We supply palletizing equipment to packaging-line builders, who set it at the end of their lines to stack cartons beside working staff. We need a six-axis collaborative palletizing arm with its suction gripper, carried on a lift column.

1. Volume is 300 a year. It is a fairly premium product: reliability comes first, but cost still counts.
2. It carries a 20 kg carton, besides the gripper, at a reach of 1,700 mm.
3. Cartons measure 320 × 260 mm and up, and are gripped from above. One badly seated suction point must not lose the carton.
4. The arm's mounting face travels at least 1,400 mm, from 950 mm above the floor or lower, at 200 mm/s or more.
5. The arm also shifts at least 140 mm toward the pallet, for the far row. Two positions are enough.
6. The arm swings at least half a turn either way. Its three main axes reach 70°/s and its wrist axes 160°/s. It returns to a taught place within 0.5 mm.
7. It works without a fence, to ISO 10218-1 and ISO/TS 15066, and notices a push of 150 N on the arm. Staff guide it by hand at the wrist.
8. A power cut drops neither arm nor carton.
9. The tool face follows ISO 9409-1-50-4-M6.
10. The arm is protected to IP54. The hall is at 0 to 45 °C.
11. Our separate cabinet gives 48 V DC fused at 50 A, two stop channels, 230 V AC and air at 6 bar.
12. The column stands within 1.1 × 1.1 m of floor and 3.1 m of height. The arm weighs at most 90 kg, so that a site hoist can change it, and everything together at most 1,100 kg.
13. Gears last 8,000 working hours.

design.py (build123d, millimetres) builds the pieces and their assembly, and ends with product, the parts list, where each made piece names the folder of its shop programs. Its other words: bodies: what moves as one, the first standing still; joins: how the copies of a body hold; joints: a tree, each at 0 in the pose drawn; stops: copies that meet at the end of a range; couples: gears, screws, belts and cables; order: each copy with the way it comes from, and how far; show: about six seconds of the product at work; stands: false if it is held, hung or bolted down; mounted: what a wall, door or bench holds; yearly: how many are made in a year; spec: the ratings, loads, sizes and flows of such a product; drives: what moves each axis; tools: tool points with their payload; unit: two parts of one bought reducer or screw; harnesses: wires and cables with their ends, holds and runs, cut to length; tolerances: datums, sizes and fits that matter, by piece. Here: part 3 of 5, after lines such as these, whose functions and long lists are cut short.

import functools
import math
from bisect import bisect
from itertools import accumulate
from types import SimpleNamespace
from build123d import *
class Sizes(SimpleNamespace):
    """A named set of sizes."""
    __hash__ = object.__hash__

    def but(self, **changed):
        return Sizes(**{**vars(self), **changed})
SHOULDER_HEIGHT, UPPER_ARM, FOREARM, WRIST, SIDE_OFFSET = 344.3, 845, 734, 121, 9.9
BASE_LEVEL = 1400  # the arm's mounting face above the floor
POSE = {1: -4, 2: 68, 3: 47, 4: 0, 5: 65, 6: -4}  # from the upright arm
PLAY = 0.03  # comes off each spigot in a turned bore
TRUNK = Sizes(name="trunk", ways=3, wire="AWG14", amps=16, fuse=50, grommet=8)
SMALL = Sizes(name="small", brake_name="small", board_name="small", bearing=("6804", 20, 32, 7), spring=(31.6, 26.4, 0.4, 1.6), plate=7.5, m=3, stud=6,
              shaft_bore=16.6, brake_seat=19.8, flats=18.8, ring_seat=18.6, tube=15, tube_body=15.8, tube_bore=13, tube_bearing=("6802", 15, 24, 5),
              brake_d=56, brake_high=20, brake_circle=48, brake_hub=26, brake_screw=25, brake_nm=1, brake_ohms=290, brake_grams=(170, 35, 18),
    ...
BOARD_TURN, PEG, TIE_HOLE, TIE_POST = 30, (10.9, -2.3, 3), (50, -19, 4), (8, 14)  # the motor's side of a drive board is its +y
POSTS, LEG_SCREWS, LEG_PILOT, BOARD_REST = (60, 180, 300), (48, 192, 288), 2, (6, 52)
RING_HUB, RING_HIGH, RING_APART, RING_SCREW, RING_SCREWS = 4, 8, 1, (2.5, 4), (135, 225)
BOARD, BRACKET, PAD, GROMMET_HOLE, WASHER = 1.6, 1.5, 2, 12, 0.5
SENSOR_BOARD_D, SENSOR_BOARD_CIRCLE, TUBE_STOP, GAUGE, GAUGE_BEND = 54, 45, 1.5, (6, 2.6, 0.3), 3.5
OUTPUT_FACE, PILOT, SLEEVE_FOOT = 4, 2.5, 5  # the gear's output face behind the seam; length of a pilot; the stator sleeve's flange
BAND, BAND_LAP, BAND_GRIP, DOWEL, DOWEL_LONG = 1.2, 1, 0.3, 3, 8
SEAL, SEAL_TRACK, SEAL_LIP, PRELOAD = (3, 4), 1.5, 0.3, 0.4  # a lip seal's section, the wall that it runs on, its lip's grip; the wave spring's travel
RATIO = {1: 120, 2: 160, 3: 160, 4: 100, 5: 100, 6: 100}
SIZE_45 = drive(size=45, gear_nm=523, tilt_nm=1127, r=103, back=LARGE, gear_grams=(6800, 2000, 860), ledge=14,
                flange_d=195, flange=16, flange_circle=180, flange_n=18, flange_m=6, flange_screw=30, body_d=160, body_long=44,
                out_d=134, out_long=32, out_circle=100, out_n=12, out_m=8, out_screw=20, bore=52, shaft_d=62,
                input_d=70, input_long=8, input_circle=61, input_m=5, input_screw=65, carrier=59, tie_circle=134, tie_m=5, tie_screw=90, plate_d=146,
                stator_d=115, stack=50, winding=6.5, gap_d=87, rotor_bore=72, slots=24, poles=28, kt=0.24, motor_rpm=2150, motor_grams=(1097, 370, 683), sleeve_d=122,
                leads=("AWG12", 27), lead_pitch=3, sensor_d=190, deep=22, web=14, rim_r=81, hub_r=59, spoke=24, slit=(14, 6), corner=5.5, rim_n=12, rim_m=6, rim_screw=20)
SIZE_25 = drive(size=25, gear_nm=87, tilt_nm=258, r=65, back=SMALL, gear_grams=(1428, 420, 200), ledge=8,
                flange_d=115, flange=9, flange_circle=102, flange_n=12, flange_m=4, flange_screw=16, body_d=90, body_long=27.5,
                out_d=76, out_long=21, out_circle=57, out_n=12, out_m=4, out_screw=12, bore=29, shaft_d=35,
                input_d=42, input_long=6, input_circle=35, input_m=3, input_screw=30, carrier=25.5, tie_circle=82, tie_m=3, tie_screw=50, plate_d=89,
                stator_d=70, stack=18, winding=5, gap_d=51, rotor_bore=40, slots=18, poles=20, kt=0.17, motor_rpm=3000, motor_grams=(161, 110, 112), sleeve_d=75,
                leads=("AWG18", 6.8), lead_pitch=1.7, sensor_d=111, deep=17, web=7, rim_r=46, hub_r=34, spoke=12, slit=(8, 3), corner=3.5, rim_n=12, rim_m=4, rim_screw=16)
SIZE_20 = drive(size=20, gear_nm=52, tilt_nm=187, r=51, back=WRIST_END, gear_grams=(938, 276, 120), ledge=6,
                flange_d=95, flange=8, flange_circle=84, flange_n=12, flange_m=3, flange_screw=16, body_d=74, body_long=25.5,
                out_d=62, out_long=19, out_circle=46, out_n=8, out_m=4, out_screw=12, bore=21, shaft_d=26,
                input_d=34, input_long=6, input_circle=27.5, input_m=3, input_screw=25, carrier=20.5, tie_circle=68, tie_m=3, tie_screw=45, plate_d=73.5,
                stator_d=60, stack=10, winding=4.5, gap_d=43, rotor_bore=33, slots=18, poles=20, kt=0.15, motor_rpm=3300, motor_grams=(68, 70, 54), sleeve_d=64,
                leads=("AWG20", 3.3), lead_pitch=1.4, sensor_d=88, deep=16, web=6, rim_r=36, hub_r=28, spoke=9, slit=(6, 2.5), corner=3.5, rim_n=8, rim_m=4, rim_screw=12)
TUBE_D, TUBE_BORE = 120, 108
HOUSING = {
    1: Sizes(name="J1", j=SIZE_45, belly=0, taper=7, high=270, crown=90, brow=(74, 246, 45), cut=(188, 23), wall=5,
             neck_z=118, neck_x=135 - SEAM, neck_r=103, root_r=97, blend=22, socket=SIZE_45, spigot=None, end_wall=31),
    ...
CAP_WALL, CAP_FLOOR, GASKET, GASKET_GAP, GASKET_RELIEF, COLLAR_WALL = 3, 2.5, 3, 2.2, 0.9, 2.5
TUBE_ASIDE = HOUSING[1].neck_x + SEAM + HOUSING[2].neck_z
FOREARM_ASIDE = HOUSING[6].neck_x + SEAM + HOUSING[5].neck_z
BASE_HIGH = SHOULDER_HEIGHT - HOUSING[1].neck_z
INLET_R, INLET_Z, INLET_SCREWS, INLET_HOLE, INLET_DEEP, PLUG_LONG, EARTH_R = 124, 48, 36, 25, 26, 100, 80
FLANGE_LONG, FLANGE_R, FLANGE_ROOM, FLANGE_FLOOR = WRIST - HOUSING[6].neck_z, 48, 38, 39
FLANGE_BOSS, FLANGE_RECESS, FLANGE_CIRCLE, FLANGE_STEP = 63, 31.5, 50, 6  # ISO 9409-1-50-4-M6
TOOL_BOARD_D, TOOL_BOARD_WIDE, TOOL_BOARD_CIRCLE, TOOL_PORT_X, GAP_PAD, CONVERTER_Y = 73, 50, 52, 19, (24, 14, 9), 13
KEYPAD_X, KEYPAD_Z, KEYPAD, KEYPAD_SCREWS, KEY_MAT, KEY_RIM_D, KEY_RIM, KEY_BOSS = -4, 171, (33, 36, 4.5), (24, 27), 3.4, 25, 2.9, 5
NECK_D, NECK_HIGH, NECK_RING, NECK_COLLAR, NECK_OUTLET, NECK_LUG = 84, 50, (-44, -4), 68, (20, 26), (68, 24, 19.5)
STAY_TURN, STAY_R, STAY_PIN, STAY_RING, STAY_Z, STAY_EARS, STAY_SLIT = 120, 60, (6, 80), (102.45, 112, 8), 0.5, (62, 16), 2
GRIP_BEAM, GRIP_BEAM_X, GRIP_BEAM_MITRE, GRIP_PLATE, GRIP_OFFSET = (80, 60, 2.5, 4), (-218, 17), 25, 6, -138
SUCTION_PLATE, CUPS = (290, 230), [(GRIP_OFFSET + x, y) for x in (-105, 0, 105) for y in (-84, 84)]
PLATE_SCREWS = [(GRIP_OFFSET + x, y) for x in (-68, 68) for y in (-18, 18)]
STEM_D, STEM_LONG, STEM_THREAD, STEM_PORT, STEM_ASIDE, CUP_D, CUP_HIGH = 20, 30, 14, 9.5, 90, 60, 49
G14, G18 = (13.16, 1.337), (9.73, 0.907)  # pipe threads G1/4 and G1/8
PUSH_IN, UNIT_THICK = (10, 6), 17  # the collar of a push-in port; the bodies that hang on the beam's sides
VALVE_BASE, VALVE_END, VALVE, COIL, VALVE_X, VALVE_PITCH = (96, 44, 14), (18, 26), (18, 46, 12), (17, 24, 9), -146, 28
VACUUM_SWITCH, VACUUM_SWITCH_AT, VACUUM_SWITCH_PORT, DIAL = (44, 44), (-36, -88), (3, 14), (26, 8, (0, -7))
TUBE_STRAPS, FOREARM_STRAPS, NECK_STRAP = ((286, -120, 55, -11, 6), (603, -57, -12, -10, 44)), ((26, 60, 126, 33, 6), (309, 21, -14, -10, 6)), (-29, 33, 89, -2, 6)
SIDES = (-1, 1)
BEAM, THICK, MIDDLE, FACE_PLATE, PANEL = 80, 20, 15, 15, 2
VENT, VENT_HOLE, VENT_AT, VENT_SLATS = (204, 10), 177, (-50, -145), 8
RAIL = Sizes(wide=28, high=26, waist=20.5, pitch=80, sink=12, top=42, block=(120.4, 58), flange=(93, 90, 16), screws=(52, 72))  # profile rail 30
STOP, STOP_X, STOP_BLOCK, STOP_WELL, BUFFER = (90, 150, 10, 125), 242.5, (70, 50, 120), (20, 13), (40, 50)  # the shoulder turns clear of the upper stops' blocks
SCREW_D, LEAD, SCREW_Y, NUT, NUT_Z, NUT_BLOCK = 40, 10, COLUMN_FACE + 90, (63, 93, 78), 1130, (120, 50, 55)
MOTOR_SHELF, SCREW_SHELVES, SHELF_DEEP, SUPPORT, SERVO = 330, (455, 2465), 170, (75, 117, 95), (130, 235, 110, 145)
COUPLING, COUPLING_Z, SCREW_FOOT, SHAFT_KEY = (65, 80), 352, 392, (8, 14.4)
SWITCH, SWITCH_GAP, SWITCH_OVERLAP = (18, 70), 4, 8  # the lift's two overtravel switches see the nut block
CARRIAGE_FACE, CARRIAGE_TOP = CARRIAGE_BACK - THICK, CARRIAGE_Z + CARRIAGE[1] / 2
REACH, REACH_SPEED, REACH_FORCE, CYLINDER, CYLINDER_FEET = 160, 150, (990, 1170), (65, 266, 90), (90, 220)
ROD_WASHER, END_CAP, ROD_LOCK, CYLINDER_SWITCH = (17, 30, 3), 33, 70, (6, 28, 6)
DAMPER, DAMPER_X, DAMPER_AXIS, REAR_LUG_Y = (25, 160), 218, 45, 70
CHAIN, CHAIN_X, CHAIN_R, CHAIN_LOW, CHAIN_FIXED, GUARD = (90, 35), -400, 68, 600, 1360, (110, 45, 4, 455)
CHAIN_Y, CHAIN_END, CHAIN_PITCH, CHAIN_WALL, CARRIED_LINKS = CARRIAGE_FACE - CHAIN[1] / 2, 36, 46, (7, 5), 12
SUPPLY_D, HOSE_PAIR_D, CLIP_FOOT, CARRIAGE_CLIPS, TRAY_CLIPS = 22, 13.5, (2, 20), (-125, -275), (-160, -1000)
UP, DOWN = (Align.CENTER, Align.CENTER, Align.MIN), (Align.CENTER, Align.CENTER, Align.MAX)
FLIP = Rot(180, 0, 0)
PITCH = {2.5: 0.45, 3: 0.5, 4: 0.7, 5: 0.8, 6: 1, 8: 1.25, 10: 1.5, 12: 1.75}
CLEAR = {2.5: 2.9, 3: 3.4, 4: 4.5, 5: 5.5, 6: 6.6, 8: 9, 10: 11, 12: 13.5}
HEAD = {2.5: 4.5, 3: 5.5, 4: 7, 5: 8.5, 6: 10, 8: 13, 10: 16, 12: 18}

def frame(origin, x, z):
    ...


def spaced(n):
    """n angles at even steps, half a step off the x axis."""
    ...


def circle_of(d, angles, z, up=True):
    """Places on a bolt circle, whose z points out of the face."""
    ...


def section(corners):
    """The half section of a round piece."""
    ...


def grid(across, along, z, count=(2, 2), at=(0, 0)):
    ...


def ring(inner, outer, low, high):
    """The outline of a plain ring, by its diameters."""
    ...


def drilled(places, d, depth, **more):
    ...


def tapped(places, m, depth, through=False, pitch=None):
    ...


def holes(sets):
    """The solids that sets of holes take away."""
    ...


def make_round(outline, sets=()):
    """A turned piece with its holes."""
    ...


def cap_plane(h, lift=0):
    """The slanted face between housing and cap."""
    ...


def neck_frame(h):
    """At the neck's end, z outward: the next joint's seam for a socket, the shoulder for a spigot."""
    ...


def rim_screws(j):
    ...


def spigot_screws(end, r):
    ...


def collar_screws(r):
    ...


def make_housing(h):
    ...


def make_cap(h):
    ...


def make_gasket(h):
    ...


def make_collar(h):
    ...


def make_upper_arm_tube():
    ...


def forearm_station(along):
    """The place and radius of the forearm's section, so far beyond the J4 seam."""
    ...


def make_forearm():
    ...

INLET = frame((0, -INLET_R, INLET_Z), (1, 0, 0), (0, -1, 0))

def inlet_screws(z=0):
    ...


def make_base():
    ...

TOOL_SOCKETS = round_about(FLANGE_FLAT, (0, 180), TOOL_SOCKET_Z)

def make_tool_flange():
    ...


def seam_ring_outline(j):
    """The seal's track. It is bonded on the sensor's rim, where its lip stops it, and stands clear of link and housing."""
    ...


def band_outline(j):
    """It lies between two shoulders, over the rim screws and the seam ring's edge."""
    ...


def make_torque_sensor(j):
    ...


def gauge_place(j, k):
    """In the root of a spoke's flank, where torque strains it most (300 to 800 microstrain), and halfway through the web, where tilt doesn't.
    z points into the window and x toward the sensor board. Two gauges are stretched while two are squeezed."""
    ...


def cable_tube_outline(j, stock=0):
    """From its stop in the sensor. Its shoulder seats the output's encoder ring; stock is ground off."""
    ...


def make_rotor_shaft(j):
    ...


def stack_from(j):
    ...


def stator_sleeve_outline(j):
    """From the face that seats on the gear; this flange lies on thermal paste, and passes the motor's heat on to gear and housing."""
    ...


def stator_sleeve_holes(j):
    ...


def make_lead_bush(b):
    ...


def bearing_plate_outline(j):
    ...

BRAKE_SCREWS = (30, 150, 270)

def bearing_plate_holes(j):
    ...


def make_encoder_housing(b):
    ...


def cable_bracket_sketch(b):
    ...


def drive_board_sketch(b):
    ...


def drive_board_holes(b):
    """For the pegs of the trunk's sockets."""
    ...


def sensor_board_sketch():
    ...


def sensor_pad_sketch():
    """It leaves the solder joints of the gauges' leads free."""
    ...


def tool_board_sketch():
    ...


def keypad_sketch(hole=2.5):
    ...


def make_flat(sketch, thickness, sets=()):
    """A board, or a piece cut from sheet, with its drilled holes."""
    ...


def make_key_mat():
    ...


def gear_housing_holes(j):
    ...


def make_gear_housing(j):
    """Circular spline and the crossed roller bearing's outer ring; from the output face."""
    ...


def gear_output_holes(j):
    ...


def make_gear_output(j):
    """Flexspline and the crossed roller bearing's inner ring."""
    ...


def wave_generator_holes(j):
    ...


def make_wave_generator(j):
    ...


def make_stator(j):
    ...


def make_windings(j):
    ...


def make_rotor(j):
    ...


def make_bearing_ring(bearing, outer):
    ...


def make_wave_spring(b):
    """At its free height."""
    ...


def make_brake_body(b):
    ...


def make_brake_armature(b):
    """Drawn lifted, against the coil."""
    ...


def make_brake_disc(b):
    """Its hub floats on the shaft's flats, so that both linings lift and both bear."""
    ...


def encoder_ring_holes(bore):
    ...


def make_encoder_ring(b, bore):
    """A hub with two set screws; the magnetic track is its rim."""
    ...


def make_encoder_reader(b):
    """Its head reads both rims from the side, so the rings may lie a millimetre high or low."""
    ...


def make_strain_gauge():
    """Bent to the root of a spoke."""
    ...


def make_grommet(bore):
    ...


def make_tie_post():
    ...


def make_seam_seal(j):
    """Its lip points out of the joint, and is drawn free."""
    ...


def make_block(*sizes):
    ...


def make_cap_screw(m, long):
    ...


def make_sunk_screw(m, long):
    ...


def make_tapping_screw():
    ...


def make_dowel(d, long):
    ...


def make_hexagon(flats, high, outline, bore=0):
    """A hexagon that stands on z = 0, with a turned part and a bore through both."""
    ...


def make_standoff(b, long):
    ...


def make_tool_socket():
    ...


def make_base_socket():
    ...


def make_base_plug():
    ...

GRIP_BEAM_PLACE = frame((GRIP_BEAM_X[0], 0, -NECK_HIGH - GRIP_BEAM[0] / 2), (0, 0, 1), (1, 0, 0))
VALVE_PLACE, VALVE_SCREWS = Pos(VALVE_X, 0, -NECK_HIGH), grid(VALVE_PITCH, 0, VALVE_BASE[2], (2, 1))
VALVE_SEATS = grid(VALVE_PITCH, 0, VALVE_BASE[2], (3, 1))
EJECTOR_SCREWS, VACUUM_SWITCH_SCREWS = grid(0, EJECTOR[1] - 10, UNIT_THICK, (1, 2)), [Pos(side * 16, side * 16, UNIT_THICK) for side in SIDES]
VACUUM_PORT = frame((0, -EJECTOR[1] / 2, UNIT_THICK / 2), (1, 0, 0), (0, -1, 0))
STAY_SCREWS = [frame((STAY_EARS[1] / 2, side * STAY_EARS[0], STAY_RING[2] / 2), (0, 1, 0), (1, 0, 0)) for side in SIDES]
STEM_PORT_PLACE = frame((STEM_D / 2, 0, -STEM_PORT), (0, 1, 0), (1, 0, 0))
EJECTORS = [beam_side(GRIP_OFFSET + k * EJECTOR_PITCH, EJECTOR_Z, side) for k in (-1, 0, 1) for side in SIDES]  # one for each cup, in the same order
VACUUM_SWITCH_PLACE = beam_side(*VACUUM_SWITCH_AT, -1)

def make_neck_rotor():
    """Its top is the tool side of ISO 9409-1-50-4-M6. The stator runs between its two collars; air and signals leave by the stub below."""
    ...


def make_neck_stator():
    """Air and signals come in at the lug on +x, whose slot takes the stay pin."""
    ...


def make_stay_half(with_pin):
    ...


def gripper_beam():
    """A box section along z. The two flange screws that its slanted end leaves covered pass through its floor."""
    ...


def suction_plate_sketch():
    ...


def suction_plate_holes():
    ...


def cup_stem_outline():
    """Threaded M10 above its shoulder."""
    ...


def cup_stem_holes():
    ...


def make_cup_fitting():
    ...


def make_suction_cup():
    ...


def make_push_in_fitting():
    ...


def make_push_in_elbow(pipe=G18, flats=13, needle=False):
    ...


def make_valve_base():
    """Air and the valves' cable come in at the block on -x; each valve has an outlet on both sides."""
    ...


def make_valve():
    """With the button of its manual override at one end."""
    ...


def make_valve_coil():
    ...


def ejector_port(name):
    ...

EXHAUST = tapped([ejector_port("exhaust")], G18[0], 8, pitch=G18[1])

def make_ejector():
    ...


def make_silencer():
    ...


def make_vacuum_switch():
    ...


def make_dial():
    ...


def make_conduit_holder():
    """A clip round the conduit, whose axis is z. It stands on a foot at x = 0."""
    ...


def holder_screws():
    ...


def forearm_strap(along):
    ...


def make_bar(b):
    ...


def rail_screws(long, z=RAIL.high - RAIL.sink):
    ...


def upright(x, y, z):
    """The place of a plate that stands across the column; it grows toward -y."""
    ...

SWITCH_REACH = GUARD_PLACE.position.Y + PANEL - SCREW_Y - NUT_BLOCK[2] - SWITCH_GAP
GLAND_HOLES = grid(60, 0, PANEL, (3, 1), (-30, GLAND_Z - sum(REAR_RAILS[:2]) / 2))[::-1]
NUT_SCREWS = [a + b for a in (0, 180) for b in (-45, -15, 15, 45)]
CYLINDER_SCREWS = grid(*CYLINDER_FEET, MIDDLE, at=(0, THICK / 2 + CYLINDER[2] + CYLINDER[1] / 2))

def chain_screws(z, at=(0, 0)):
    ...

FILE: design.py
# ================================================================ lift column: bought units
def rail_sketch(play=0):
    half = [(RAIL.wide / 2 + play, 0), (RAIL.wide / 2 + play, 9), (RAIL.waist / 2 + play, 13), (RAIL.waist / 2 + play, 17), (RAIL.wide / 2 + play, 21), (RAIL.wide / 2 + play, RAIL.high + play)]
    return Face(Wire.make_polygon([(0, y, z) for y, z in half] + [(0, -y, z) for y, z in half[::-1]]))


def make_rail(long):
    with BuildPart() as rail:
        extrude(rail_sketch(), long / 2, both=True)
        add(holes([drilled(rail_screws(long, RAIL.high), CLEAR[8], RAIL.high + 1, well=(14, RAIL.sink))]), mode=Mode.SUBTRACT)
    return rail.part


def rail_block_holes():
    return [tapped(grid(*RAIL.screws, RAIL.top), 10, RAIL.flange[2], through=True)]


def make_rail_block():
    with BuildPart() as block:
        with Locations((0, 0, RAIL.top)):
            Box(*RAIL.flange, align=DOWN)
        with Locations((0, 0, RAIL.top - 1)):
            Box(*RAIL.block, RAIL.top - 7, align=DOWN)
        extrude(rail_sketch(0.05), RAIL.block[0], both=True, mode=Mode.SUBTRACT)
        add(holes(rail_block_holes()), mode=Mode.SUBTRACT)
    return block.part


def make_keyed_shaft(outline, key_from):
    """A turned shaft with its fitted key"""
    with BuildPart() as shaft:
        revolve(section(outline), Axis.Z)
        with Locations((0, 0, key_from)):
            Box(*SHAFT_KEY, 28, align=(Align.CENTER, Align.MAX, Align.MIN))
    return shaft.part


SUPPORT_HIGH = {"fixed": (30, 32), "floating": (9, 18)}  # pilot and flange


def make_ball_screw():
    low, high = SCREW_SHELVES[0] + MIDDLE + SUPPORT_HIGH["fixed"][1] - SCREW_FOOT, SCREW_SHELVES[1] + MIDDLE - SUPPORT_HIGH["floating"][0] - SCREW_FOOT
    return make_keyed_shaft([(0, 0), (12, 0, 1), (12, 40), (15, 40), (15, low), (SCREW_D / 2, low, 1), (SCREW_D / 2, high, 1), (15, high), (15, high + 30, 1), (0, high + 30)], 6)


def make_ball_nut():
    body, flange, circle = NUT
    return make_round([(SCREW_D / 2 + 0.1, -14), (flange / 2, -14), (flange / 2, 0), ((body - PLAY) / 2, 0), ((body - PLAY) / 2, 79, 1), (SCREW_D / 2 + 0.1, 79)],
                      [drilled(circle_of(circle, NUT_SCREWS, 0), CLEAR[8], 15)])


def make_support(kind):
    (pilot, flange, circle), (below, above) = SUPPORT, SUPPORT_HIGH[kind]
    return make_round([(22.1, -below), (pilot / 2, -below, 1), (pilot / 2, 0), (flange / 2, 0), (flange / 2, 18, 1), (36, 18), *([(36, above)] if above > 18 else []), (22.1, above),
                       (22.1, 12.1), (26.1, 12.1), (26.1, -0.1), (22.1, -0.1)], [drilled(circle_of(circle, spaced(4), 18), CLEAR[10], 19)])


def make_support_ring(kind):
    below, above = SUPPORT_HIGH[kind]
    return make_round([(15, -below), (22, -below), (22, 0), (26, 0), (26, 12), (22, 12), (22, above), (15, above)])


SERVO_SOCKETS = [frame((-at.position.X, SERVO[0] / 2 + 22, z), (1, 0, 0), (0, 1, 0)) for at, z in zip(GLAND_HOLES, (-90, -190))]


def make_servo_case():
    square, long, pilot, circle = SERVO
    with BuildPart() as case:
        Box(square, square, long, align=DOWN)
        chamfer(case.edges().filter_by(Axis.Z), 40)
        Box(square, square, 12, align=DOWN)
        Cylinder(pilot / 2, 6, align=UP)
        with Locations(*SERVO_SOCKETS):
            Cylinder(12, 50, align=DOWN)
        add(holes([drilled(circle_of(circle, spaced(4), 0), CLEAR[8], 13), drilled([Pos(0, 0, 6)], 24.2, 66.1)]), mode=Mode.SUBTRACT)
    return case.part


def coupling_holes():
    return [tapped([frame((0, -COUPLING[0] / 2, z), (1, 0, 0), (0, -1, 0)) for z in (16, COUPLING[1] - 16)], 6, COUPLING[0] / 2 - SHAFT_KEY[1], through=True)]


def make_coupling():
    r, long = COUPLING[0] / 2, COUPLING[1]
    with BuildPart() as coupling:
        revolve(section([(12.01, 0), (r, 0, 1), (r, 32), (r - 4, 32), (r - 4, long - 32), (r, long - 32), (r, long, 1), (12.01, long)]), Axis.Z)
        Box(SHAFT_KEY[0] + 0.04, SHAFT_KEY[1] + 0.1, long, align=(Align.CENTER, Align.MAX, Align.MIN), mode=Mode.SUBTRACT)
        add(holes(coupling_holes()), mode=Mode.SUBTRACT)
    return coupling.part


def make_buffer():
    d, long = BUFFER
    return make_round([(0, -10), (5, -10), (5, 0), (d / 2, 0), (d / 2, long, 4), (0, long)])


def make_damper():
    """From the face that is struck. Its plunger is drawn pushed in"""
    d, long = DAMPER
    return make_round([(0, 0), (9, 0, 1), (9, 14), (5, 14), (5, 22), (d / 2, 22, 1), (d / 2, long, 1), (0, long)])


CYLINDER_PORTS = [frame((-CYLINDER[0] / 2, THICK / 2 + CYLINDER[2] + y, DAMPER_AXIS), (0, 0, 1), (-1, 0, 0)) for y in (END_CAP / 2, CYLINDER[1] - END_CAP / 2)]
LOCK_PORT = frame((-CYLINDER[0] / 2, THICK / 2 + CYLINDER[2] - ROD_LOCK / 2, DAMPER_AXIS), (0, 0, 1), (-1, 0, 0))
CYLINDER_THREADS = [tapped(CYLINDER_PORTS, G14[0], 10, pitch=G14[1]), tapped([LOCK_PORT], G18[0], 8, pitch=G18[1])]
CYLINDER_SWITCHES = [Pos(15 * end, THICK / 2 + CYLINDER[2] + (CYLINDER[1] + end * REACH) / 2, DAMPER_AXIS + CYLINDER[0] / 2) for end in SIDES]


def make_cylinder_barrel():
    """On the deck, with its rod toward -y. The lock in front of it grips the rod by springs whenever its air is off"""
    square, long, rod = CYLINDER
    front = THICK / 2 + rod
    with BuildPart() as barrel:
        with Locations((0, front + (long - ROD_LOCK) / 2, DAMPER_AXIS)):
            Box(square, long + ROD_LOCK, square)
        chamfer(barrel.edges().filter_by(Axis.Y), 6)
        with Locations((0, front + long / 2, 0)), GridLocations(0, CYLINDER_FEET[1], 1, 2):
            Box(CYLINDER_FEET[0] + 20, 30, 6, align=UP)
            Box(square - 12, 30, DAMPER_AXIS, align=UP)
        add(holes([drilled(CYLINDER_SCREWS, CLEAR[8], MIDDLE + 1), drilled([upright(0, front - ROD_LOCK, DAMPER_AXIS)], 20.1, long + ROD_LOCK - 10), *CYLINDER_THREADS]), mode=Mode.SUBTRACT)
    return barrel.part


def make_piston_rod():
    long = CYLINDER[1] + ROD_LOCK
    return make_round([(0, -32), (8, -32, 1), (8, 0), (10, 0), (10, long), (0, long)])


def make_lift_switch():
    """With its outer nut; it looks toward -z."""
    return make_hexagon(24, 4, ring(0, SWITCH[0], -SWITCH_REACH, SWITCH[1] - SWITCH_REACH))


def make_vent():
    """A louvred grille whose frame snaps into the cover; its slats fall outward, toward -y."""
    square, proud = VENT
    with BuildPart() as vent:
        for side, low, high in ((square, 0, proud), (VENT_HOLE - 0.4, -8, 0)):
            with BuildSketch(Plane.XY.offset(low)):
                RectangleRounded(side, side, 8)
            extrude(amount=high - low)
        chamfer(vent.edges().group_by(Axis.Z)[-1], 3)
        with Locations((0, 0, -PANEL - 0.1)):
            Box(VENT_HOLE + 1.2, 20, 3, align=DOWN)  # two barbs
        Box(VENT_HOLE - 6, VENT_HOLE - 10, 3 * proud, mode=Mode.SUBTRACT)
        with Locations((0, 0, proud / 2 - 1)), GridLocations(0, (VENT_HOLE - 10) / VENT_SLATS, 1, VENT_SLATS):
            Box(VENT_HOLE - 4, 18, 2, rotation=(-30, 0, 0))
    return vent.part


def make_energy_chain(carried):
    """Two bands of side plates with cross bars, about the centre of the bend."""
    (wide, high), (side, rung) = CHAIN, CHAIN_WALL
    tops = [z - 20 - CHAIN_END / 2 - CHAIN_LOW for z in (CARRIAGE_TOP, CHAIN_FIXED)]
    with BuildLine() as middle:
        Line((-CHAIN_R, tops[0]), (-CHAIN_R, 0))
        CenterArc((0, 0), CHAIN_R, 180, 180)
        Line((CHAIN_R, 0), (CHAIN_R, tops[1]))
    line = middle.wire()
    links = round(line.length / CHAIN_PITCH)
    pivots, bars = ([frame(line @ u, line % u, (0, 0, 1)) for u in ((k + half) / links for k in range(0 if half else 1, links))] for half in (0, 0.5))
    with BuildPart() as chain:
        with BuildSketch() as band:
            with Locations((0, tops[0] / 2)):
                SlotCenterToCenter(tops[0], 2 * CHAIN_R + high - 0.4, 90)
                SlotCenterToCenter(tops[0], 2 * CHAIN_R - high, 90, mode=Mode.SUBTRACT)
            with Locations((-CHAIN_R, tops[0]), (CHAIN_R, tops[1])):
                Rectangle(2 * CHAIN_R, 4 * CHAIN_R, align=(Align.CENTER, Align.MIN), mode=Mode.SUBTRACT)
            with Locations(*pivots):
                Circle(6, mode=Mode.SUBTRACT)
                with GridLocations(0, high, 1, 2):
                    Rectangle(3, 16, mode=Mode.SUBTRACT)
        extrude(amount=wide / 2, both=True)
        extrude(band.sketch, wide / 2 - side, both=True, mode=Mode.SUBTRACT)
        with Locations(*bars), GridLocations(0, high - rung - 2, 1, 2):
            Box(18, rung, wide - side)
        with Locations(pivots[CARRIED_LINKS - 1]):
            Box(tops[0], 2 * high, 2 * wide, align=(Align.MAX, Align.CENTER, Align.CENTER), mode=Mode.INTERSECT if carried else Mode.SUBTRACT)
    return chain.part


def make_loop_clip(d):
    """It lies on z = 0 with its screw at the origin; the bundle runs along x."""
    thick, aside = CLIP_FOOT
    with BuildPart() as clip:
        with BuildSketch(Plane.YZ):
            with Locations((-6, 0)):
                Rectangle(aside + 6, thick, align=Align.MIN)
            with Locations((aside, d / 2 + thick + 0.2)):
                Circle(d / 2 + thick)
                Circle(d / 2, mode=Mode.SUBTRACT)
        extrude(amount=6, both=True)
        Cylinder(CLEAR[5] / 2, 4 * thick, mode=Mode.SUBTRACT)
    return clip.part


def make_chain_end():
    """The end link with its strain relief; it lies on z = 0, and the chain leaves toward -y."""
    with BuildPart() as link:
        Box(CHAIN[0], CHAIN_END, 4, align=UP)
        Box(42, CHAIN_END, CHAIN[1], align=UP)
        with Locations(upright(0, 0, CHAIN[1] / 2)):
            Cylinder(SUPPLY_D / 2, 2 * CHAIN_END, mode=Mode.SUBTRACT)
        add(holes([drilled(chain_screws(4), CLEAR[6], 5)]), mode=Mode.SUBTRACT)
    return link.part


def make_gland():
    return make_hexagon(24, 8, [(0, -10), (10, -10), (10, 1), (11.5, 1), (11.5, 26, 3), (0, 26)], 10)


def make_thin_nut(m, flats, high):
    return make_hexagon(flats, high, ring(0, flats - 2, 0, high), m)


# ================================================================ pieces, their places and the order of assembly
PIECES, SHAPES, PLACES, BODIES, JOINS, ORDER, HARNESSES = {}, {}, {}, {}, [], [], []
CHARCOAL, LIGHT_GREY = "#45484f paint", "#dcdddb paint"
CASTING, BAR = "aluminium A356", "aluminium 6061-T6"  # the foundry heat-treats the castings to T6


def point(at, *xyz):
    return [round(v, 4) for v in (at * Pos(*(xyz or (0, 0, 0)))).position]


def way(at, *xyz):
    return [round(v, 7) for v in (at * Pos(*(xyz or (0, 0, 1)))).position - at.position]


def made(name, material, finish, shape, folder=None, **more):
    PIECES[name], SHAPES[name] = {"folder": folder or name.lower().replace(" ", "_"), "material": material, "finish": finish, **more}, shape
    return name


def bought(name, sold_as, shape, material=None, finish=None, grams=None, **more):
    known = {"material": material, "finish": finish, "grams": grams}
    PIECES[name], SHAPES[name] = {"bought": sold_as, **{k: v for k, v in known.items() if v}, **more}, shape
    return name


def thread(male, d, pitch, start, end, at=Location()):
    return {"male": male, "d": d, "pitch": pitch, "from": point(at, 0, 0, start), "to": point(at, 0, 0, end)}


def threads(sets):
    return [thread(False, *h.thread[:2], 0, -h.thread[2], p) for h in sets if h.thread for p in h.places]


def cap_screw(m, long):
    return bought(f"Cap screw M{m}x{long}", f"ISO4762 M{m}x{long}", lambda: make_cap_screw(m, long))


def locked_screw(m, long):
    """A dry coat on the thread locks and seals it."""
    return bought(f"Cap screw M{m}x{long}, thread lock", f"ISO4762 M{m}x{long}", lambda: make_cap_screw(m, long))


def patched_screw(m, long):
    """A nylon patch locks it, for thread lock cracks PC-ABS."""
    return bought(f"Cap screw M{m}x{long}, nylon patch", f"ISO4762 M{m}x{long}", lambda: make_cap_screw(m, long))


def sunk_screw(m, long):
    return bought(f"Sunk screw M{m}x{long}, thread lock", f"ISO10642 M{m}x{long}", lambda: make_sunk_screw(m, long))


def dowel(d, long):
    return bought(f"Dowel {d}x{long}", f"ISO2338 {d}x{long}", lambda: make_dowel(d, long))


def thin_nut(m, flats, high, pitch=1.5):
    known = {} if m in (10, 16) else dict(material="steel", finish="zinc steel", threads=[thread(False, m, pitch, 0, high)])
    return bought(f"Thin nut M{m}" + ("" if known else ", thread lock"), f"lock nut M{m} x {pitch}" if known else f"ISO4035 M{m}x{pitch}", lambda: make_thin_nut(m, flats, high), **known)


def set_screw(m, long):
    return bought(f"Set screw M{m}x{long}, thread lock", f"ISO4026 M{m}x{long}", lambda: make_round(ring(0, m, -long, 0)))


def grommet(feed):
    return bought(f"Grommet {feed.name}", f"slit rubber grommet, bore {feed.grommet}, for a {GROMMET_HOLE} mm hole in {BOARD} sheet", lambda: make_grommet(feed.grommet), "rubber", "black rubber", 1)


def gap_pad(name, *sizes):
    return bought(name, "thermal gap pad {} x {} x {}, 3 W/m K, self-adhesive".format(*sizes), lambda: make_block(*sizes), "silicone", "#8f9bb0 rubber", round(math.prod(sizes) / 750))


def hose_elbow():
    return bought("Hose elbow", "push-in elbow G1/8 for 6 mm tube", make_push_in_elbow, "brass", "#1c2f6b plastic", 12, threads=[thread(True, *G18, 0, -6)])


def standoff(b, long):
    return bought(f"Standoff M{b.m}x{long}", f"male-female hexagon standoff M{b.m} x {long} + {b.stud}, {HEAD[b.m]} across flats, steel, with thread lock", lambda: make_standoff(b, long),
                  "steel", "zinc steel", round(0.0068 * HEAD[b.m] ** 2 * long, 1),
                  threads=[thread(True, b.m, PITCH[b.m], -1, -b.stud), thread(False, b.m, PITCH[b.m], long, long - b.stud)])


def bearing(sizes):
    """The inner and the outer ring."""
    number, bore, outside, wide = sizes
    sold_as, known = (f"BEARING {number}", ()) if bore <= 25 else (f"ball bearing {number}, {bore} x {outside} x {wide}", ("bearing steel", "bright steel", 15))
    return [bought(f"Bearing {number} {side} ring", sold_as, lambda outer=side == "outer": make_bearing_ring(sizes, outer), *known) for side in ("inner", "outer")]


def copy(piece, at, body):
    PLACES.setdefault(piece, []).append(at)
    BODIES.setdefault(body, []).append(name := f"{piece}-{len(PLACES[piece])}")
    return name


def copies(piece):
    shape = SHAPES[piece]()
    return [at * shape for at in PLACES[piece]]


def put(steps, names, side=None, travel=60, **more):
    steps.append({"put": [names] if isinstance(names, str) else names, **({"from": side, "travel": travel} if side else {}), **more})
    return names


def put_group(steps, name, own, side, travel):
    steps.append({"group": name, "steps": own})
    put(steps, "@" + name, side, travel)


def fasten(steps, piece, places, body, travel=25, beyond=None):
    """Screws, pins or posts, each brought in along its own axis; beyond is the rest of the way out."""
    names = [copy(piece, at, body) for at in places]
    for side in dict.fromkeys(tuple(way(at)) for at in places):
        alike = [n for n, at in zip(names, places) if tuple(way(at)) == side]
        put(steps, alike, path=[[travel * v for v in side], beyond]) if beyond else put(steps, alike, list(side), travel)
    return names


def screws(steps, m, long, at, places, body, kind=locked_screw, travel=None, beyond=None):
    return fasten(steps, kind(m, long), [at * p for p in places], body, travel or long + 2, beyond)


def join(a, b, how):
    JOINS.append([a, b, how])


# The frames of the links; each joint's frame lies in its seam, with z toward its cap and x along its neck.
BASE = Pos(0, 0, BASE_LEVEL) * Rot(0, 0, 180)
LINK_1 = BASE * Rot(0, 0, POSE[1])
LINK_2 = LINK_1 * Pos(0, 0, SHOULDER_HEIGHT) * Rot(0, POSE[2], 0)
LINK_3 = LINK_2 * Pos(0, SIDE_OFFSET, UPPER_ARM) * Rot(0, POSE[3], 0)
LINK_4 = LINK_3 * Rot(0, 0, POSE[4])
LINK_5 = LINK_4 * Pos(0, 0, FOREARM) * Rot(0, POSE[5], 0)
LINK_6 = LINK_5 * Rot(0, 0, POSE[6])
JOINT = {1: LINK_1 * frame((0, 0, BASE_HIGH), (0, 1, 0), (0, 0, 1)),
         2: LINK_2 * frame((0, TUBE_ASIDE - HOUSING[2].neck_z, 0), (0, 0, 1), (0, 1, 0)),
         3: LINK_2 * frame((0, TUBE_ASIDE - HOUSING[3].neck_z, UPPER_ARM), (0, 0, -1), (0, 1, 0)),
         4: LINK_3 * frame((0, 0, HOUSING[4].neck_z), (0, 1, 0), (0, 0, -1)),
         5: LINK_4 * frame((0, FOREARM_ASIDE - HOUSING[5].neck_z, FOREARM), (0, 0, -1), (0, 1, 0)),
         6: LINK_5 * frame((0, 0, HOUSING[6].neck_z), (0, 1, 0), (0, 0, -1))}
OUTPUT = {1: BASE * Pos(0, 0, BASE_HIGH), 2: JOINT[1] * neck_frame(HOUSING[1]), 3: JOINT[4] * neck_frame(HOUSING[4]),
          4: LINK_4 * frame((0, 0, HOUSING[4].neck_z), (0, 1, 0), (0, 0, -1)), 5: JOINT[6] * neck_frame(HOUSING[6]),
          6: LINK_6 * frame((0, 0, HOUSING[6].neck_z), (0, 1, 0), (0, 0, -1))}
GRIPPER = OUTPUT[6] * Pos(0, 0, -FLANGE_LONG) * Rot(0, 0, 90)
LINKS = ["base", "shoulder", "upper arm", "elbow", "forearm", "wrist", "flange"]
CASE_BODY = {1: "shoulder", 2: "upper arm", 3: "upper arm", 4: "elbow", 5: "forearm", 6: "wrist"}
OUTPUT_BODY = {1: "base", 2: "shoulder", 3: "elbow", 4: "forearm", 5: "wrist", 6: "flange"}
PARTS = {n: Sizes() for n in JOINT}  # the copies of each joint that drives and wires name

def build_cartridge(n):
    """Gear, motor, brake and the motor's encoder ring."""
    j, at, p, case, spin, steps = HOUSING[n].j, JOINT[n], PARTS[n], CASE_BODY[n], f"J{n} rotor", []
    b, back, level = j.back, way(at), lambda z: at * Pos(0, 0, z)
    gear = f"strain wave reducer, high-torque hollow hat unit {j.size}, {RATIO[n]} to 1, {j.gear_nm} N m, bore {j.bore}, with crossed roller bearing for a tilt of {j.tilt_nm} N m"
    motor = f"frameless torque motor {j.stator_d} x {j.stack}, bore {j.rotor_bore}, {j.kt * j.leads[1]:.2f} N m at {j.leads[1]} A, 48 V, {j.motor_rpm} rpm, with thermistor"
    brake, unit = f"spring-applied hollow brake {b.brake_nm} N m, 48 V, bore {b.brake_seat}, {b.brake_d} x {b.brake_high}", f"{j.size}x{RATIO[n]}"
    p.gear, p.output, p.generator = put(steps, [
        copy(bought(f"Reducer housing {unit}", gear, lambda: make_gear_housing(j), "alloy steel", "grey steel", j.gear_grams[0], threads=threads(gear_housing_holes(j))), level(OUTPUT_FACE), case),
        copy(bought(f"Reducer output {unit}", gear, lambda: make_gear_output(j), "bearing steel", "bright steel", j.gear_grams[1], threads=threads(gear_output_holes(j))), OUTPUT[n] * Pos(0, 0, OUTPUT_FACE), OUTPUT_BODY[n]),
        copy(bought(f"Wave generator {unit}", gear, lambda: make_wave_generator(j), "alloy steel", "bright steel", j.gear_grams[2], threads=threads(wave_generator_holes(j))), level(OUTPUT_FACE), spin)])
    rotor, stator = [], []
    shaft = put(rotor, copy(made(f"Rotor shaft {j.size}", "steel C45", "blackened steel", lambda: make_rotor_shaft(j)), level(j.input_end), spin))
    p.rotor = put(rotor, copy(bought(f"Motor rotor {j.size}", motor, lambda: make_rotor(j), "steel ring with neodymium magnets", "nickel", j.motor_grams[2]), level(stack_from(j)), spin), back, 130)
    join(p.rotor, shaft, "glue")
    put_group(steps, f"J{n} rotor", rotor, back, 20)
    screws(steps, j.input_m, j.input_screw, at, circle_of(j.input_circle, spaced(6), j.input_end + j.carrier), spin)
    sleeve = put(stator, copy(made(f"Stator sleeve {j.size}", BAR, "aluminium", lambda: make_round(stator_sleeve_outline(j), stator_sleeve_holes(j))), level(j.gear_back), case))
    p.stator, p.windings = put(stator, [
        copy(bought(f"Motor stator {j.size}", motor, lambda: make_stator(j), "laminated silicon steel", "steel", j.motor_grams[0]), level(stack_from(j)), case),
        copy(bought(f"Motor windings {j.size}", motor, lambda: make_windings(j), "copper, potted", "copper", j.motor_grams[1]), level(stack_from(j)), case)], back, 90)
    join(p.stator, sleeve, "glue")
    bush = bought(f"Lead bush {b.name}", f"insulating shoulder bush for a {b.lead_bush[0]} hole", lambda: make_lead_bush(b), "PA6", "white plastic", 0.1)
    for name in fasten(stator, bush, [level(j.gear_back) * q for q in stator_sleeve_holes(j)[0].places], case, 10):
        join(name, sleeve, "glue")
    put_group(steps, f"J{n} stator", stator, back, 150)
    inner, outer = bearing(b.bearing)
    rings = put(steps, [copy(inner, level(j.plate_seat - PILOT), spin), copy(outer, level(j.plate_seat - PILOT), case)], back)
    join(rings[0], shaft, "press")
    spring = bought(f"Wave spring {b.name}", "wave spring washer {} x {} x {}".format(*b.spring), lambda: make_wave_spring(b), "spring steel", "bright steel", round(b.spring[0] ** 3 / 43000, 1), flexible=True)
    put(steps, copy(spring, level(j.plate_seat - PILOT + b.bearing[3]), case), back)
    put(steps, copy(made(f"Bearing plate {j.size}", BAR, "aluminium", lambda: make_round(bearing_plate_outline(j), bearing_plate_holes(j))), level(j.plate_seat), case), back)
    screws(steps, j.tie_m, j.tie_screw, at, circle_of(j.tie_circle, spaced(6), j.plate_back - LEG_PILOT), case)
    p.brake, _, _ = put(steps, [
        copy(bought(f"Brake body {b.brake_name}", brake, lambda: make_brake_body(b), "mild steel S235", "zinc steel", b.brake_grams[0]), level(j.plate_back), case),
        copy(bought(f"Brake armature {b.brake_name}", brake, lambda: make_brake_armature(b), "mild steel S235", "grey steel", b.brake_grams[1]), level(j.plate_back), case),
        copy(bought(f"Brake disc {b.brake_name}", brake, lambda: make_brake_disc(b), "steel hub, disc with linings", "black linings", b.brake_grams[2]), level(j.plate_back), spin)], back)
    screws(steps, b.m, b.brake_screw, at, circle_of(b.brake_circle, BRAKE_SCREWS, j.plate_back + b.brake_high), case)
    fit_encoder_ring(steps, "Motor", b, b.ring_seat, level(j.encoder), spin, back)
    return steps


def encoder_name(b):
    return f"dual magnetic encoder, two rings {b.ring_d} on set-screw hubs with one radial reader, absolute 19 bit"


def fit_encoder_ring(steps, side, b, bore, at, body, back):
    """It is pushed against its shoulder and set there, and comes off again for service."""
    sets = encoder_ring_holes(bore)
    piece = bought(f"{side} encoder ring {b.name}", encoder_name(b), lambda: make_encoder_ring(b, bore), "mild steel S235", "blackened steel", round(b.ring_d ** 2 / 42), threads=threads(sets))
    put(steps, copy(piece, at, body), back)
    fasten(steps, set_screw(*RING_SCREW), [at * q * Pos(0, 0, -PLAY / 2) for q in sets[0].places], body, 8)


def build_sensor(n):
    """The torque sensor with its gauges, the seam ring and the cable tube."""
    j, at, p, body, steps = HOUSING[n].j, OUTPUT[n], PARTS[n], OUTPUT_BODY[n], []
    p.sensor = put(steps, copy(made(f"Torque sensor {j.size}", "aluminium 7075-T6", "aluminium", lambda: make_torque_sensor(j)), at, body))
    gauge = bought("Strain gauge", "foil strain gauge 1000 ohm, grid 1.5 long, {} x {}, for aluminium, coated".format(*GAUGE), make_strain_gauge, "polyimide", "#c8842a plastic", 0.02)
    p.gauge_places = [at * gauge_place(j, k) for k in range(4)]
    p.gauges = [put(steps, copy(gauge, place, body), path=[way(place, 0, 0, 2), way(place, 25, 0, 0)]) for place in p.gauge_places]
    finish = "#26272a anodised aluminium" if j is SIZE_45 else "#c9cbcd anodised aluminium"
    track = put(steps, copy(made(f"Seam ring {j.size}", BAR, finish, lambda: make_round(seam_ring_outline(j))), at, body), way(at), 20)
    p.tube = put(steps, copy(made(f"Cable tube {j.size}", "stainless steel 304", "stainless steel", lambda: make_round(cable_tube_outline(j))), at * Pos(0, 0, TUBE_STOP - j.web), body), way(at), 30)
    for name in (*p.gauges, track, p.tube):
        join(name, p.sensor, "glue")
    return steps


def build_encoder_housing(n):
    """With the cable tube's bearing and the reader."""
    j, at, p, case, steps = HOUSING[n].j, JOINT[n], PARTS[n], CASE_BODY[n], []
    b, level = j.back, lambda z: at * Pos(0, 0, z)
    p.cage = put(steps, copy(made(f"Encoder housing {b.brake_name}", BAR, "aluminium", lambda: make_encoder_housing(b)), level(j.deck), case))
    inner, outer = bearing(b.tube_bearing)
    rings = put(steps, [copy(inner, level(j.deck + 1.5), OUTPUT_BODY[n]), copy(outer, level(j.deck + 1.5), case)], way(at), 20)
    join(rings[1], p.cage, "glue")
    reader = bought(f"Encoder reader {b.name}", encoder_name(b), lambda: make_encoder_reader(b), "glass-epoxy board", "#1d3f8f plastic", round(b.cage_bore / 5))
    p.reader = put(steps, copy(reader, level(j.encoder), case), way(at, 0, 0, -1), 70)
    screws(steps, 2.5, 5, at, circle_of(b.reader_circle, (30, 210), j.deck - BOARD, False), case)
    return steps


def build_joint(n):
    """A housing with all that it holds."""
    h, at, out, p, case, body, steps = HOUSING[n], JOINT[n], OUTPUT[n], PARTS[n], CASE_BODY[n], OUTPUT_BODY[n], []
    j, b, back, front, level = h.j, h.j.back, way(at), way(at, 0, 0, -1), lambda z: at * Pos(0, 0, z)
    posts = lambda long, z: fasten(steps, standoff(b, long), [at * q for q in circle_of(b.post_circle, POSTS, z)], case)
    p.housing = put(steps, copy(made(f"{h.name} housing", CASTING, CHARCOAL, lambda: make_housing(h)), at, case))
    if h.socket:
        clock(steps, h.socket, at * neck_frame(h), p.housing, case)
    put_group(steps, f"J{n} cartridge", build_cartridge(n), front, j.deck + 10)
    screws(steps, j.flange_m, j.flange_screw, at, circle_of(j.flange_circle, spaced(j.flange_n), j.seat - j.flange, False), case)
    seal = bought(f"Seam seal {j.size}", f"rotary lip seal {j.track_d:g} x {j.seal_d:g} x {SEAL[1]}, springless, greased", lambda: make_seam_seal(j), "rubber NBR", "black rubber", round(j.seal_d / 30))
    join(put(steps, copy(seal, at, case), front, 10), p.housing, "press")
    put_group(steps, f"J{n} sensor", build_sensor(n), front, j.board + 10)
    screws(steps, j.out_m, j.out_screw, out, circle_of(j.out_circle, spaced(j.out_n), j.out_m + 0.3 - j.web, False), body)
    put(steps, copy(made("Sensor board pad", "PET", "white plastic", lambda: make_flat(sensor_pad_sketch(), PAD)), out * Pos(0, 0, -j.web) * FLIP, body), front)
    p.sensor_place, amplifier, spider = out * Pos(0, 0, -j.web - PAD) * FLIP, [], []
    p.sensor_board = put(amplifier, copy(made("Sensor board", "FR4", "green", lambda: make_flat(sensor_board_sketch(), BOARD)), p.sensor_place, body))
    p.front_grommet = put(amplifier, copy(grommet(b.bore_feed), p.sensor_place, body), front, 10)
    put_group(steps, f"J{n} sensor board", amplifier, front, 40)
    screws(steps, 2.5, 8, out, circle_of(SENSOR_BOARD_CIRCLE, (90, 270), -j.web - PAD - BOARD, False), body)
    fit_encoder_ring(steps, "Output", b, b.tube, level(j.encoder + 2 * RING_HIGH + RING_APART) * FLIP, body, back)
    put_group(steps, f"J{n} encoder", build_encoder_housing(n), back, 90)
    screws(steps, b.m, b.leg_screw, at, circle_of(b.post_circle, LEG_SCREWS, j.deck + b.deck), case)
    deck = level(j.deck + b.deck) * Rot(0, 0, BOARD_TURN)
    join(put(steps, copy(gap_pad(f"Bridge pad {b.name}", *b.bridge_pad, b.boss + 0.5), deck * Pos(0, b.bridge_y, 0), case), back), p.cage, "glue")  # cools the bridge's transistors
    if b.name == "large":  # takes the screwdriver's push on the motor terminal
        rest = bought("Board support", f"self-adhesive nylon board support {BOARD_REST[0]} x {b.boss}", lambda: make_round(ring(0, BOARD_REST[0], 0, b.boss)), "PA6", "white plastic", 0.2)
        join(put(steps, copy(rest, deck * Pos(0, BOARD_REST[1], 0), case), back), p.cage, "glue")
    p.board = put(steps, copy(made(f"Drive board {b.board_name}", "FR4", "green", lambda: make_flat(drive_board_sketch(b), BOARD, drive_board_holes(b))), level(j.board) * Rot(0, 0, BOARD_TURN), case), back)
    if b.neck_feed is TRUNK:
        post = bought("Tie post", "push-in nylon board post {} x {}".format(*TIE_POST), make_tie_post, "PA6", "white plastic", 0.8)
        p.tie_post = put(steps, copy(post, at * Pos(*TIE_HOLE[:2], j.board + BOARD), case), back)
        join(p.tie_post, p.board, "press")
    posts(b.spacer, j.board + BOARD)
    p.bracket = put(spider, copy(made(f"Cable bracket {b.name}", "aluminium 5052-H32", "aluminium", lambda: make_flat(cable_bracket_sketch(b), BRACKET)), level(j.bracket), case))
    p.grommet = put(spider, copy(grommet(b.bore_feed), level(j.bracket), case), back, 10)
    put_group(steps, f"J{n} cable bracket", spider, back, 40)
    p.cap_posts = posts(b.cap_post, j.bracket + BRACKET)
    p.last = p.cap_posts[0]
    return steps


def clock(steps, j, at, link, body):
    """The dowel in a socket's shoulder: a transition fit rather than a press, shut in by the sensor"""
    join(fasten(steps, dowel(DOWEL, DOWEL_LONG), [at * Pos(j.dowel_r, 0, -j.deep - DOWEL_LONG / 2)], body)[0], link, "press")


def close_seam(n):
    """The radial screws of a joint's output, and the band that is stretched over them. The last band is translucent, and lit at four places only"""
    j = HOUSING[n].j
    screws(ORDER, j.rim_m, j.rim_screw, OUTPUT[n], rim_screws(j), OUTPUT_BODY[n], sunk_screw)
    name, material, finish = {1: ("Base band", "rubber EPDM", "#dcdddb rubber"), 6: ("Lamp ring", "silicone", "white")}.get(n, (f"Seam band {j.size}", "rubber EPDM", "#3b3d43 rubber"))
    put(ORDER, copy(made(name, material, finish, lambda: make_round(band_outline(j)), f"seam_band_{j.size}"), OUTPUT[n], OUTPUT_BODY[n]), in_place="opened")


def close_spigot(n, link):
    """A link's end is bonded on its spigot with structural epoxy, which also seals it; radial screws clock and secure it, and two collar halves cover them."""
    h, body = HOUSING[n], CASE_BODY[n]
    at, end = JOINT[n] * neck_frame(h), h.spigot
    join(link, PARTS[n].housing, "glue")
    screws(ORDER, end.m, end.screw, at, spigot_screws(end, end.over / 2), body, sunk_screw)
    for half in (at * Pos(0, -0.1, 0), at * Rot(0, 0, 180) * Pos(0, -0.1, 0)):
        put(ORDER, copy(made(f"{h.name} collar half", "PC-ABS", "#45484f plastic", lambda: make_collar(h)), half, body), way(half, 0, 1, 0), 90)
    screws(ORDER, 4, 12, at, collar_screws(end.over / 2 + COLLAR_WALL), body, patched_screw)


KEYPAD_PLACE = JOINT[6] * Pos(KEYPAD_X, 0, KEYPAD_Z)


def close_cap(n):
    h, at, body, steps = HOUSING[n], JOINT[n], CASE_BODY[n], []
    gasket = made(f"{h.name} cap gasket", "foam", "black foam", lambda: make_gasket(h))  # closed-cell EPDM, self-adhesive
    join(put(ORDER, copy(gasket, at * cap_plane(h).location, body), way(at), 130), PARTS[n].housing, "glue")
    cap = copy(made(f"{h.name} cap", "PC-ABS", "#45484f plastic", lambda: make_cap(h)), at, body)
    if n == 6:
        put(steps, cap)
        put(steps, copy(made("Key mat", "silicone", "#b9bcc0 rubber", make_key_mat), KEYPAD_PLACE * Pos(0, 0, BOARD), body), way(at, 0, 0, -1), 120)
        put(steps, copy(made("Key board", "FR4", "green", lambda: make_flat(keypad_sketch(), BOARD)), KEYPAD_PLACE, body), way(at, 0, 0, -1), 120)
        fasten(steps, bought("Keypad screw", "TAPPING 2.2x6.5", make_tapping_screw), [KEYPAD_PLACE * q * FLIP for q in grid(*KEYPAD_SCREWS, 0)], body)
        put_group(ORDER, "keypad cap", steps, way(at), 130)
    else:
        put(ORDER, cap, way(at), 130)
    m, wells = h.j.back.m, circle_of(h.j.back.post_circle, POSTS, h.j.cap_seat + CAP_FLOOR)
    washer = bought(f"Sealing washer M{m}", f"nylon sealing washer M{m}, {2 * m} x {WASHER}", lambda: make_round(ring(m + 0.2, 2 * m, 0, WASHER)), "PA6", "black plastic", 0.02)
    fasten(ORDER, washer, [at * q for q in wells], body, 60)
    screws(ORDER, m, 8, at * Pos(0, 0, WASHER), wells, body, cap_screw)


TOOL_BOARD_PLACE = OUTPUT[6] * Pos(0, 0, SMALL.spacer - FLANGE_FLOOR)


def build_flange():
    at, steps = OUTPUT[6], []
    flange = put(steps, copy(made("Tool flange", BAR, "aluminium", make_tool_flange), at, "flange"))
    clock(steps, SIZE_20, at, flange, "flange")
    socket = bought("Tool socket", "M8 panel socket, 8 pins, female, front mounting, with leads", make_tool_socket, "brass", "nickel", 5, threads=[thread(True, 8, 0.5, 0, -8)])
    fasten(steps, socket, [at * q for q in TOOL_SOCKETS], "flange")
    fasten(steps, standoff(SMALL, SMALL.spacer), [at * q for q in circle_of(TOOL_BOARD_CIRCLE, (90, 270), -FLANGE_FLOOR)], "flange", 50)
    join(put(steps, copy(gap_pad("Gap pad", *GAP_PAD), at * Pos(0, CONVERTER_Y, -FLANGE_FLOOR), "flange"), way(at)), flange, "glue")
    put(steps, copy(made("Tool board", "FR4", "green", lambda: make_flat(tool_board_sketch(), BOARD)), TOOL_BOARD_PLACE, "flange"), way(at))
    screws(steps, 3, 6, TOOL_BOARD_PLACE, circle_of(TOOL_BOARD_CIRCLE, (90, 270), BOARD), "flange")
    return steps


def build_base():
    steps = []
    base = put(steps, copy(made("Base", CASTING, LIGHT_GREY, make_base), BASE, "base"))
    clock(steps, SIZE_45, OUTPUT[1], base, "base")
    socket = bought("Base socket", "M40 hybrid flange socket, 4 power pins of 70 A, earth and 5 screened signal pins, with leads", make_base_socket, "zinc", "nickel", 190,
                    threads=[thread(True, 40, 1.5, 10, 22)])
    put(steps, copy(socket, BASE * INLET, "base"), way(BASE * INLET), 30)
    screws(steps, 3, 10, BASE, inlet_screws(4), "base")
    PARTS[1].earth = screws(steps, 4, 8, BASE, circle_of(2 * EARTH_R, (225,), 10), "base", cap_screw)[0]
    return steps


def build_arm():
    outward = lambda n: way(JOINT[n], 1, 0, 0)
    inward = lambda n: way(JOINT[n], -1, 0, 0)
    put_group(ORDER, "J1", build_joint(1), way(JOINT[1]), 40)
    close_seam(1)
    put_group(ORDER, "J2", build_joint(2), way(JOINT[2]), 40)
    close_seam(2)
    put(ORDER, copy(made("Upper arm tube", BAR, "#d4d4d2 anodised aluminium", make_upper_arm_tube), JOINT[2] * neck_frame(HOUSING[2]), "upper arm"), outward(2))
    close_spigot(2, "Upper arm tube-1")
    put_group(ORDER, "J3", build_joint(3), inward(3), 60)
    close_spigot(3, "Upper arm tube-1")
    put_group(ORDER, "J4", build_joint(4), inward(4), 40)
    close_seam(3)
    steps = []
    clock(steps, SIZE_25, OUTPUT[4], put(steps, copy(made("Forearm", CASTING, "#4d515b paint", make_forearm), OUTPUT[4], "forearm")), "forearm")
    put_group(ORDER, "forearm", steps, way(JOINT[4], 0, 0, -1), 40)
    close_seam(4)
    put_group(ORDER, "J5", build_joint(5), inward(5), 60)
    close_spigot(5, "Forearm-1")
    put_group(ORDER, "J6", build_joint(6), inward(6), 40)
    close_seam(5)
    put_group(ORDER, "flange", build_flange(), way(JOINT[6], 0, 0, -1), 40)
    close_seam(6)
    for n in JOINT:
        close_cap(n)
    plug = bought("Base plug", "M40 hybrid cable plug, 4 power pins of 70 A, earth and 5 screened signal pins", make_base_plug, "zinc", "nickel", 400, threads=[thread(False, 40, 1.5, 10, 22)])
    put(ORDER, copy(plug, BASE * INLET, "base"), way(BASE * INLET), 20)


SUCTION = GRIPPER * Pos(0, 0, -NECK_HIGH - GRIP_BEAM[0] - GRIP_PLATE)
NECK_STATOR = GRIPPER * Rot(0, 0, STAY_TURN)
STEMS = [SUCTION * Pos(x, y, 0) * Rot(0, 0, math.degrees(math.atan2(port.Y - y, port.X - x)) + STEM_ASIDE * (x == GRIP_OFFSET))
         for (x, y), port in zip(CUPS, ((at * VACUUM_PORT).position for at in EJECTORS))]  # each faces its ejector; the two nearest are turned aside, to give their hoses a wide bend
STRAPS = [Sizes(name=name, at=LINK_2 * Pos(0, TUBE_ASIDE, along) * Rot(0, 0, turn), radii=(TUBE_D / 2,) * 2, swivel=swivel, lean=lean, high=high, link="Upper arm tube-1", body="upper arm")
          for name, (along, turn, swivel, lean, high) in zip(("Shoulder strap", "Tube strap"), TUBE_STRAPS)]
STRAPS += [Sizes(name=name, at=OUTPUT[4] * forearm_station(along)[0].location * Rot(0, 0, turn), radii=forearm_strap(along), swivel=swivel, lean=lean, high=high, link="Forearm-1", body="forearm")
           for name, (along, turn, swivel, lean, high) in zip(("Elbow strap", "Forearm strap"), FOREARM_STRAPS)]
STRAPS += [Sizes(name="Neck strap", at=GRIPPER * Pos(0, 0, NECK_STRAP[0]) * Rot(0, 0, NECK_STRAP[1]), radii=(NECK_D / 2,) * 2, swivel=NECK_STRAP[2], lean=NECK_STRAP[3],
                 high=NECK_STRAP[4], link="Feed-through stator-1", body="wrist")]


def screw_on_holder(steps, at, body):
    holder = bought("Conduit clip", "clip for 25 mm conduit, with screw foot", make_conduit_holder, "PA6", "black plastic", 25)
    name = put(steps, copy(holder, at, body), way(at, 1, 0, 0), 30)
    screws(steps, 4, 10, at, holder_screws(), body)
    return name


def build_neck():
    down, steps, at = way(GRIPPER, 0, 0, -1), [], NECK_STATOR * Pos(0, 0, FLANGE_LONG + STAY_Z)
    half = lambda name, with_pin: made(name, BAR, "#303236 anodised aluminium", lambda: make_stay_half(with_pin))
    stay = put(steps, copy(half("Stay collar", True), at, "wrist"))
    join(put(steps, copy(dowel(*STAY_PIN), at * Pos(STAY_R, 0, STAY_RING[2] - STAY_PIN[1]), "wrist"), down, 12), stay, "press")
    put_group(ORDER, "stay", steps, way(at, 1, 0, 0), 70)
    cap = put(ORDER, copy(half("Stay cap", False), at * Rot(0, 0, 180), "wrist"), path=[[12 * v for v in way(at, -1, 0, 0)], [(FLANGE_LONG + 15) * v for v in down]])
    screws(ORDER, 4, 16, at, STAY_SCREWS, "wrist")
    for jaw in (stay, cap):
        join(jaw, PARTS[6].housing, "clamp")
    steps, unit = [], "rotary feed-through for ISO 9409-1-50-4-M6, one air way of 6 mm, eight slip rings of 1 A with leads, 100 N m of tilt"
    rotor, _ = put(steps, [copy(bought("Feed-through rotor", unit, make_neck_rotor, "aluminium", "#77787a anodised aluminium"), GRIPPER, "flange"),
                           copy(bought("Feed-through stator", unit, make_neck_stator, "aluminium", "#77787a anodised aluminium"), NECK_STATOR, "wrist")])
    join(fasten(steps, dowel(6, 12), [GRIPPER * Pos(0, -FLANGE_CIRCLE / 2, -6)], "flange")[0], rotor, "press")
    put_group(ORDER, "feed-through", steps, down, 25)


def build_gripper():
    """Each of three valves serves one pair of cups. Every cup has an ejector of its own, so one that misses the carton leaves the others their vacuum."""
    up, down, body, steps = way(GRIPPER), way(GRIPPER, 0, 0, -1), "flange", []
    put(steps, copy(made("Gripper beam", BAR, "#26282c anodised aluminium", lambda: make_bar(gripper_beam())), GRIPPER * GRIP_BEAM_PLACE, body))
    at, unit = GRIPPER * VALVE_PLACE, "valve terminal with lead, three 3/2 valves, normally open, 24 V 1 W, two push-in outlets of 6 mm each"
    put(steps, [copy(bought("Valve base", unit, make_valve_base, "aluminium", "#55585e anodised aluminium", 140), at, body),
                *(copy(bought("Solenoid valve", unit, make_valve, "PA6", "black plastic", 25), at * seat, body) for seat in VALVE_SEATS),
                *(copy(bought("Valve coil", unit, make_valve_coil, "PA6", "#8d8a7c plastic", 15), at * seat * Pos(0, 0, VALVE[2]), body) for seat in VALVE_SEATS)], up, 20)
    screws(steps, 3, 20, at, VALVE_SCREWS, body, cap_screw, 45)
    ejector = bought("Vacuum ejector", "two-stage vacuum ejector with self-sealing sense port, 6 mm push-in, exhaust G1/8, takes 15 l/min at 5 bar, draws 30 l/min, to -75 kPa",
                     make_ejector, "PA6", "#1c2f6b plastic", 30, threads=threads([EXHAUST]))
    silencer = bought("Silencer", "silencer G1/8, porous polyethylene", make_silencer, "HDPE", "#c9c7bc plastic", 3, threads=[thread(True, *G18, 0, -6)])
    for at in (GRIPPER * q for q in EJECTORS):
        put(steps, copy(ejector, at, body), way(at), 20)
        screws(steps, 3, 20, at, EJECTOR_SCREWS, body, patched_screw)
        fasten(steps, silencer, [at * ejector_port("exhaust")], body, 10)
    at, unit = GRIPPER * VACUUM_SWITCH_PLACE, "vacuum switch with dial and lead, 24 V, 6 mm push-in"
    put(steps, [copy(bought("Vacuum switch", unit, make_vacuum_switch, "PA6", "black plastic", 38), at, body),
                copy(bought("Switch bezel", unit, make_dial, "PA6", "#e4e4df plastic", 2), at * Pos(*DIAL[2], UNIT_THICK), body)], way(at), 20)
    screws(steps, 3, 20, at, VACUUM_SWITCH_SCREWS, body, patched_screw)
    put_group(ORDER, "gripper beam", steps, down, 40)
    screws(ORDER, 6, 60, GRIPPER, circle_of(FLANGE_CIRCLE, spaced(4), -NECK_HIGH - GRIP_BEAM[2], False), body, travel=GRIP_BEAM[0] + 62)
    steps, cup = [], "bellows suction cup 60 mm, 1.5 folds, polyurethane, G1/4 male, 95 N"
    put(steps, copy(made("Suction plate", BAR, "#d9c24a paint", lambda: make_flat(suction_plate_sketch(), GRIP_PLATE, suction_plate_holes())), SUCTION, body))
    stem = made("Cup stem", BAR, "#26282c anodised aluminium", lambda: make_round(cup_stem_outline(), cup_stem_holes()))
    put(steps, [copy(stem, at, body) for at in STEMS], down)
    fasten(steps, thin_nut(10, 16, 5), [SUCTION * Pos(x, y, GRIP_PLATE) for x, y in CUPS], body)
    fitting = bought("Hose fitting", "push-in fitting R1/8 with sealant, for 6 mm tube", make_push_in_fitting, "brass", "nickel", 10, threads=[thread(True, *G18, 0, -6)])
    fasten(steps, fitting, [at * STEM_PORT_PLACE for at in STEMS], body, 10)
    for x, y in CUPS:
        at = SUCTION * Pos(x, y, -STEM_LONG)
        put(steps, [copy(bought("Cup fitting", cup, make_cup_fitting, "brass", "nickel", 25, threads=[thread(True, *G14, 0, 9.5)]), at, body),
                    copy(bought("Suction cup", cup, make_suction_cup, "rubber", "#2f9e4a rubber", 19), at, body)], down, 20)
    put_group(ORDER, "suction plate", steps, down, 60)
    screws(ORDER, 6, 16, SUCTION, [Pos(x, y, 0) * FLIP for x, y in PLATE_SCREWS], body)
    nut = bought("Nut M6", "ISO4032 M6", lambda: make_thin_nut(6, 10, 5.2))
    fasten(ORDER, nut, [SUCTION * Pos(x, y, GRIP_PLATE + GRIP_BEAM[2]) for x, y in PLATE_SCREWS], body, 10, [200 * v for v in way(GRIPPER, -1, 0, 0)])
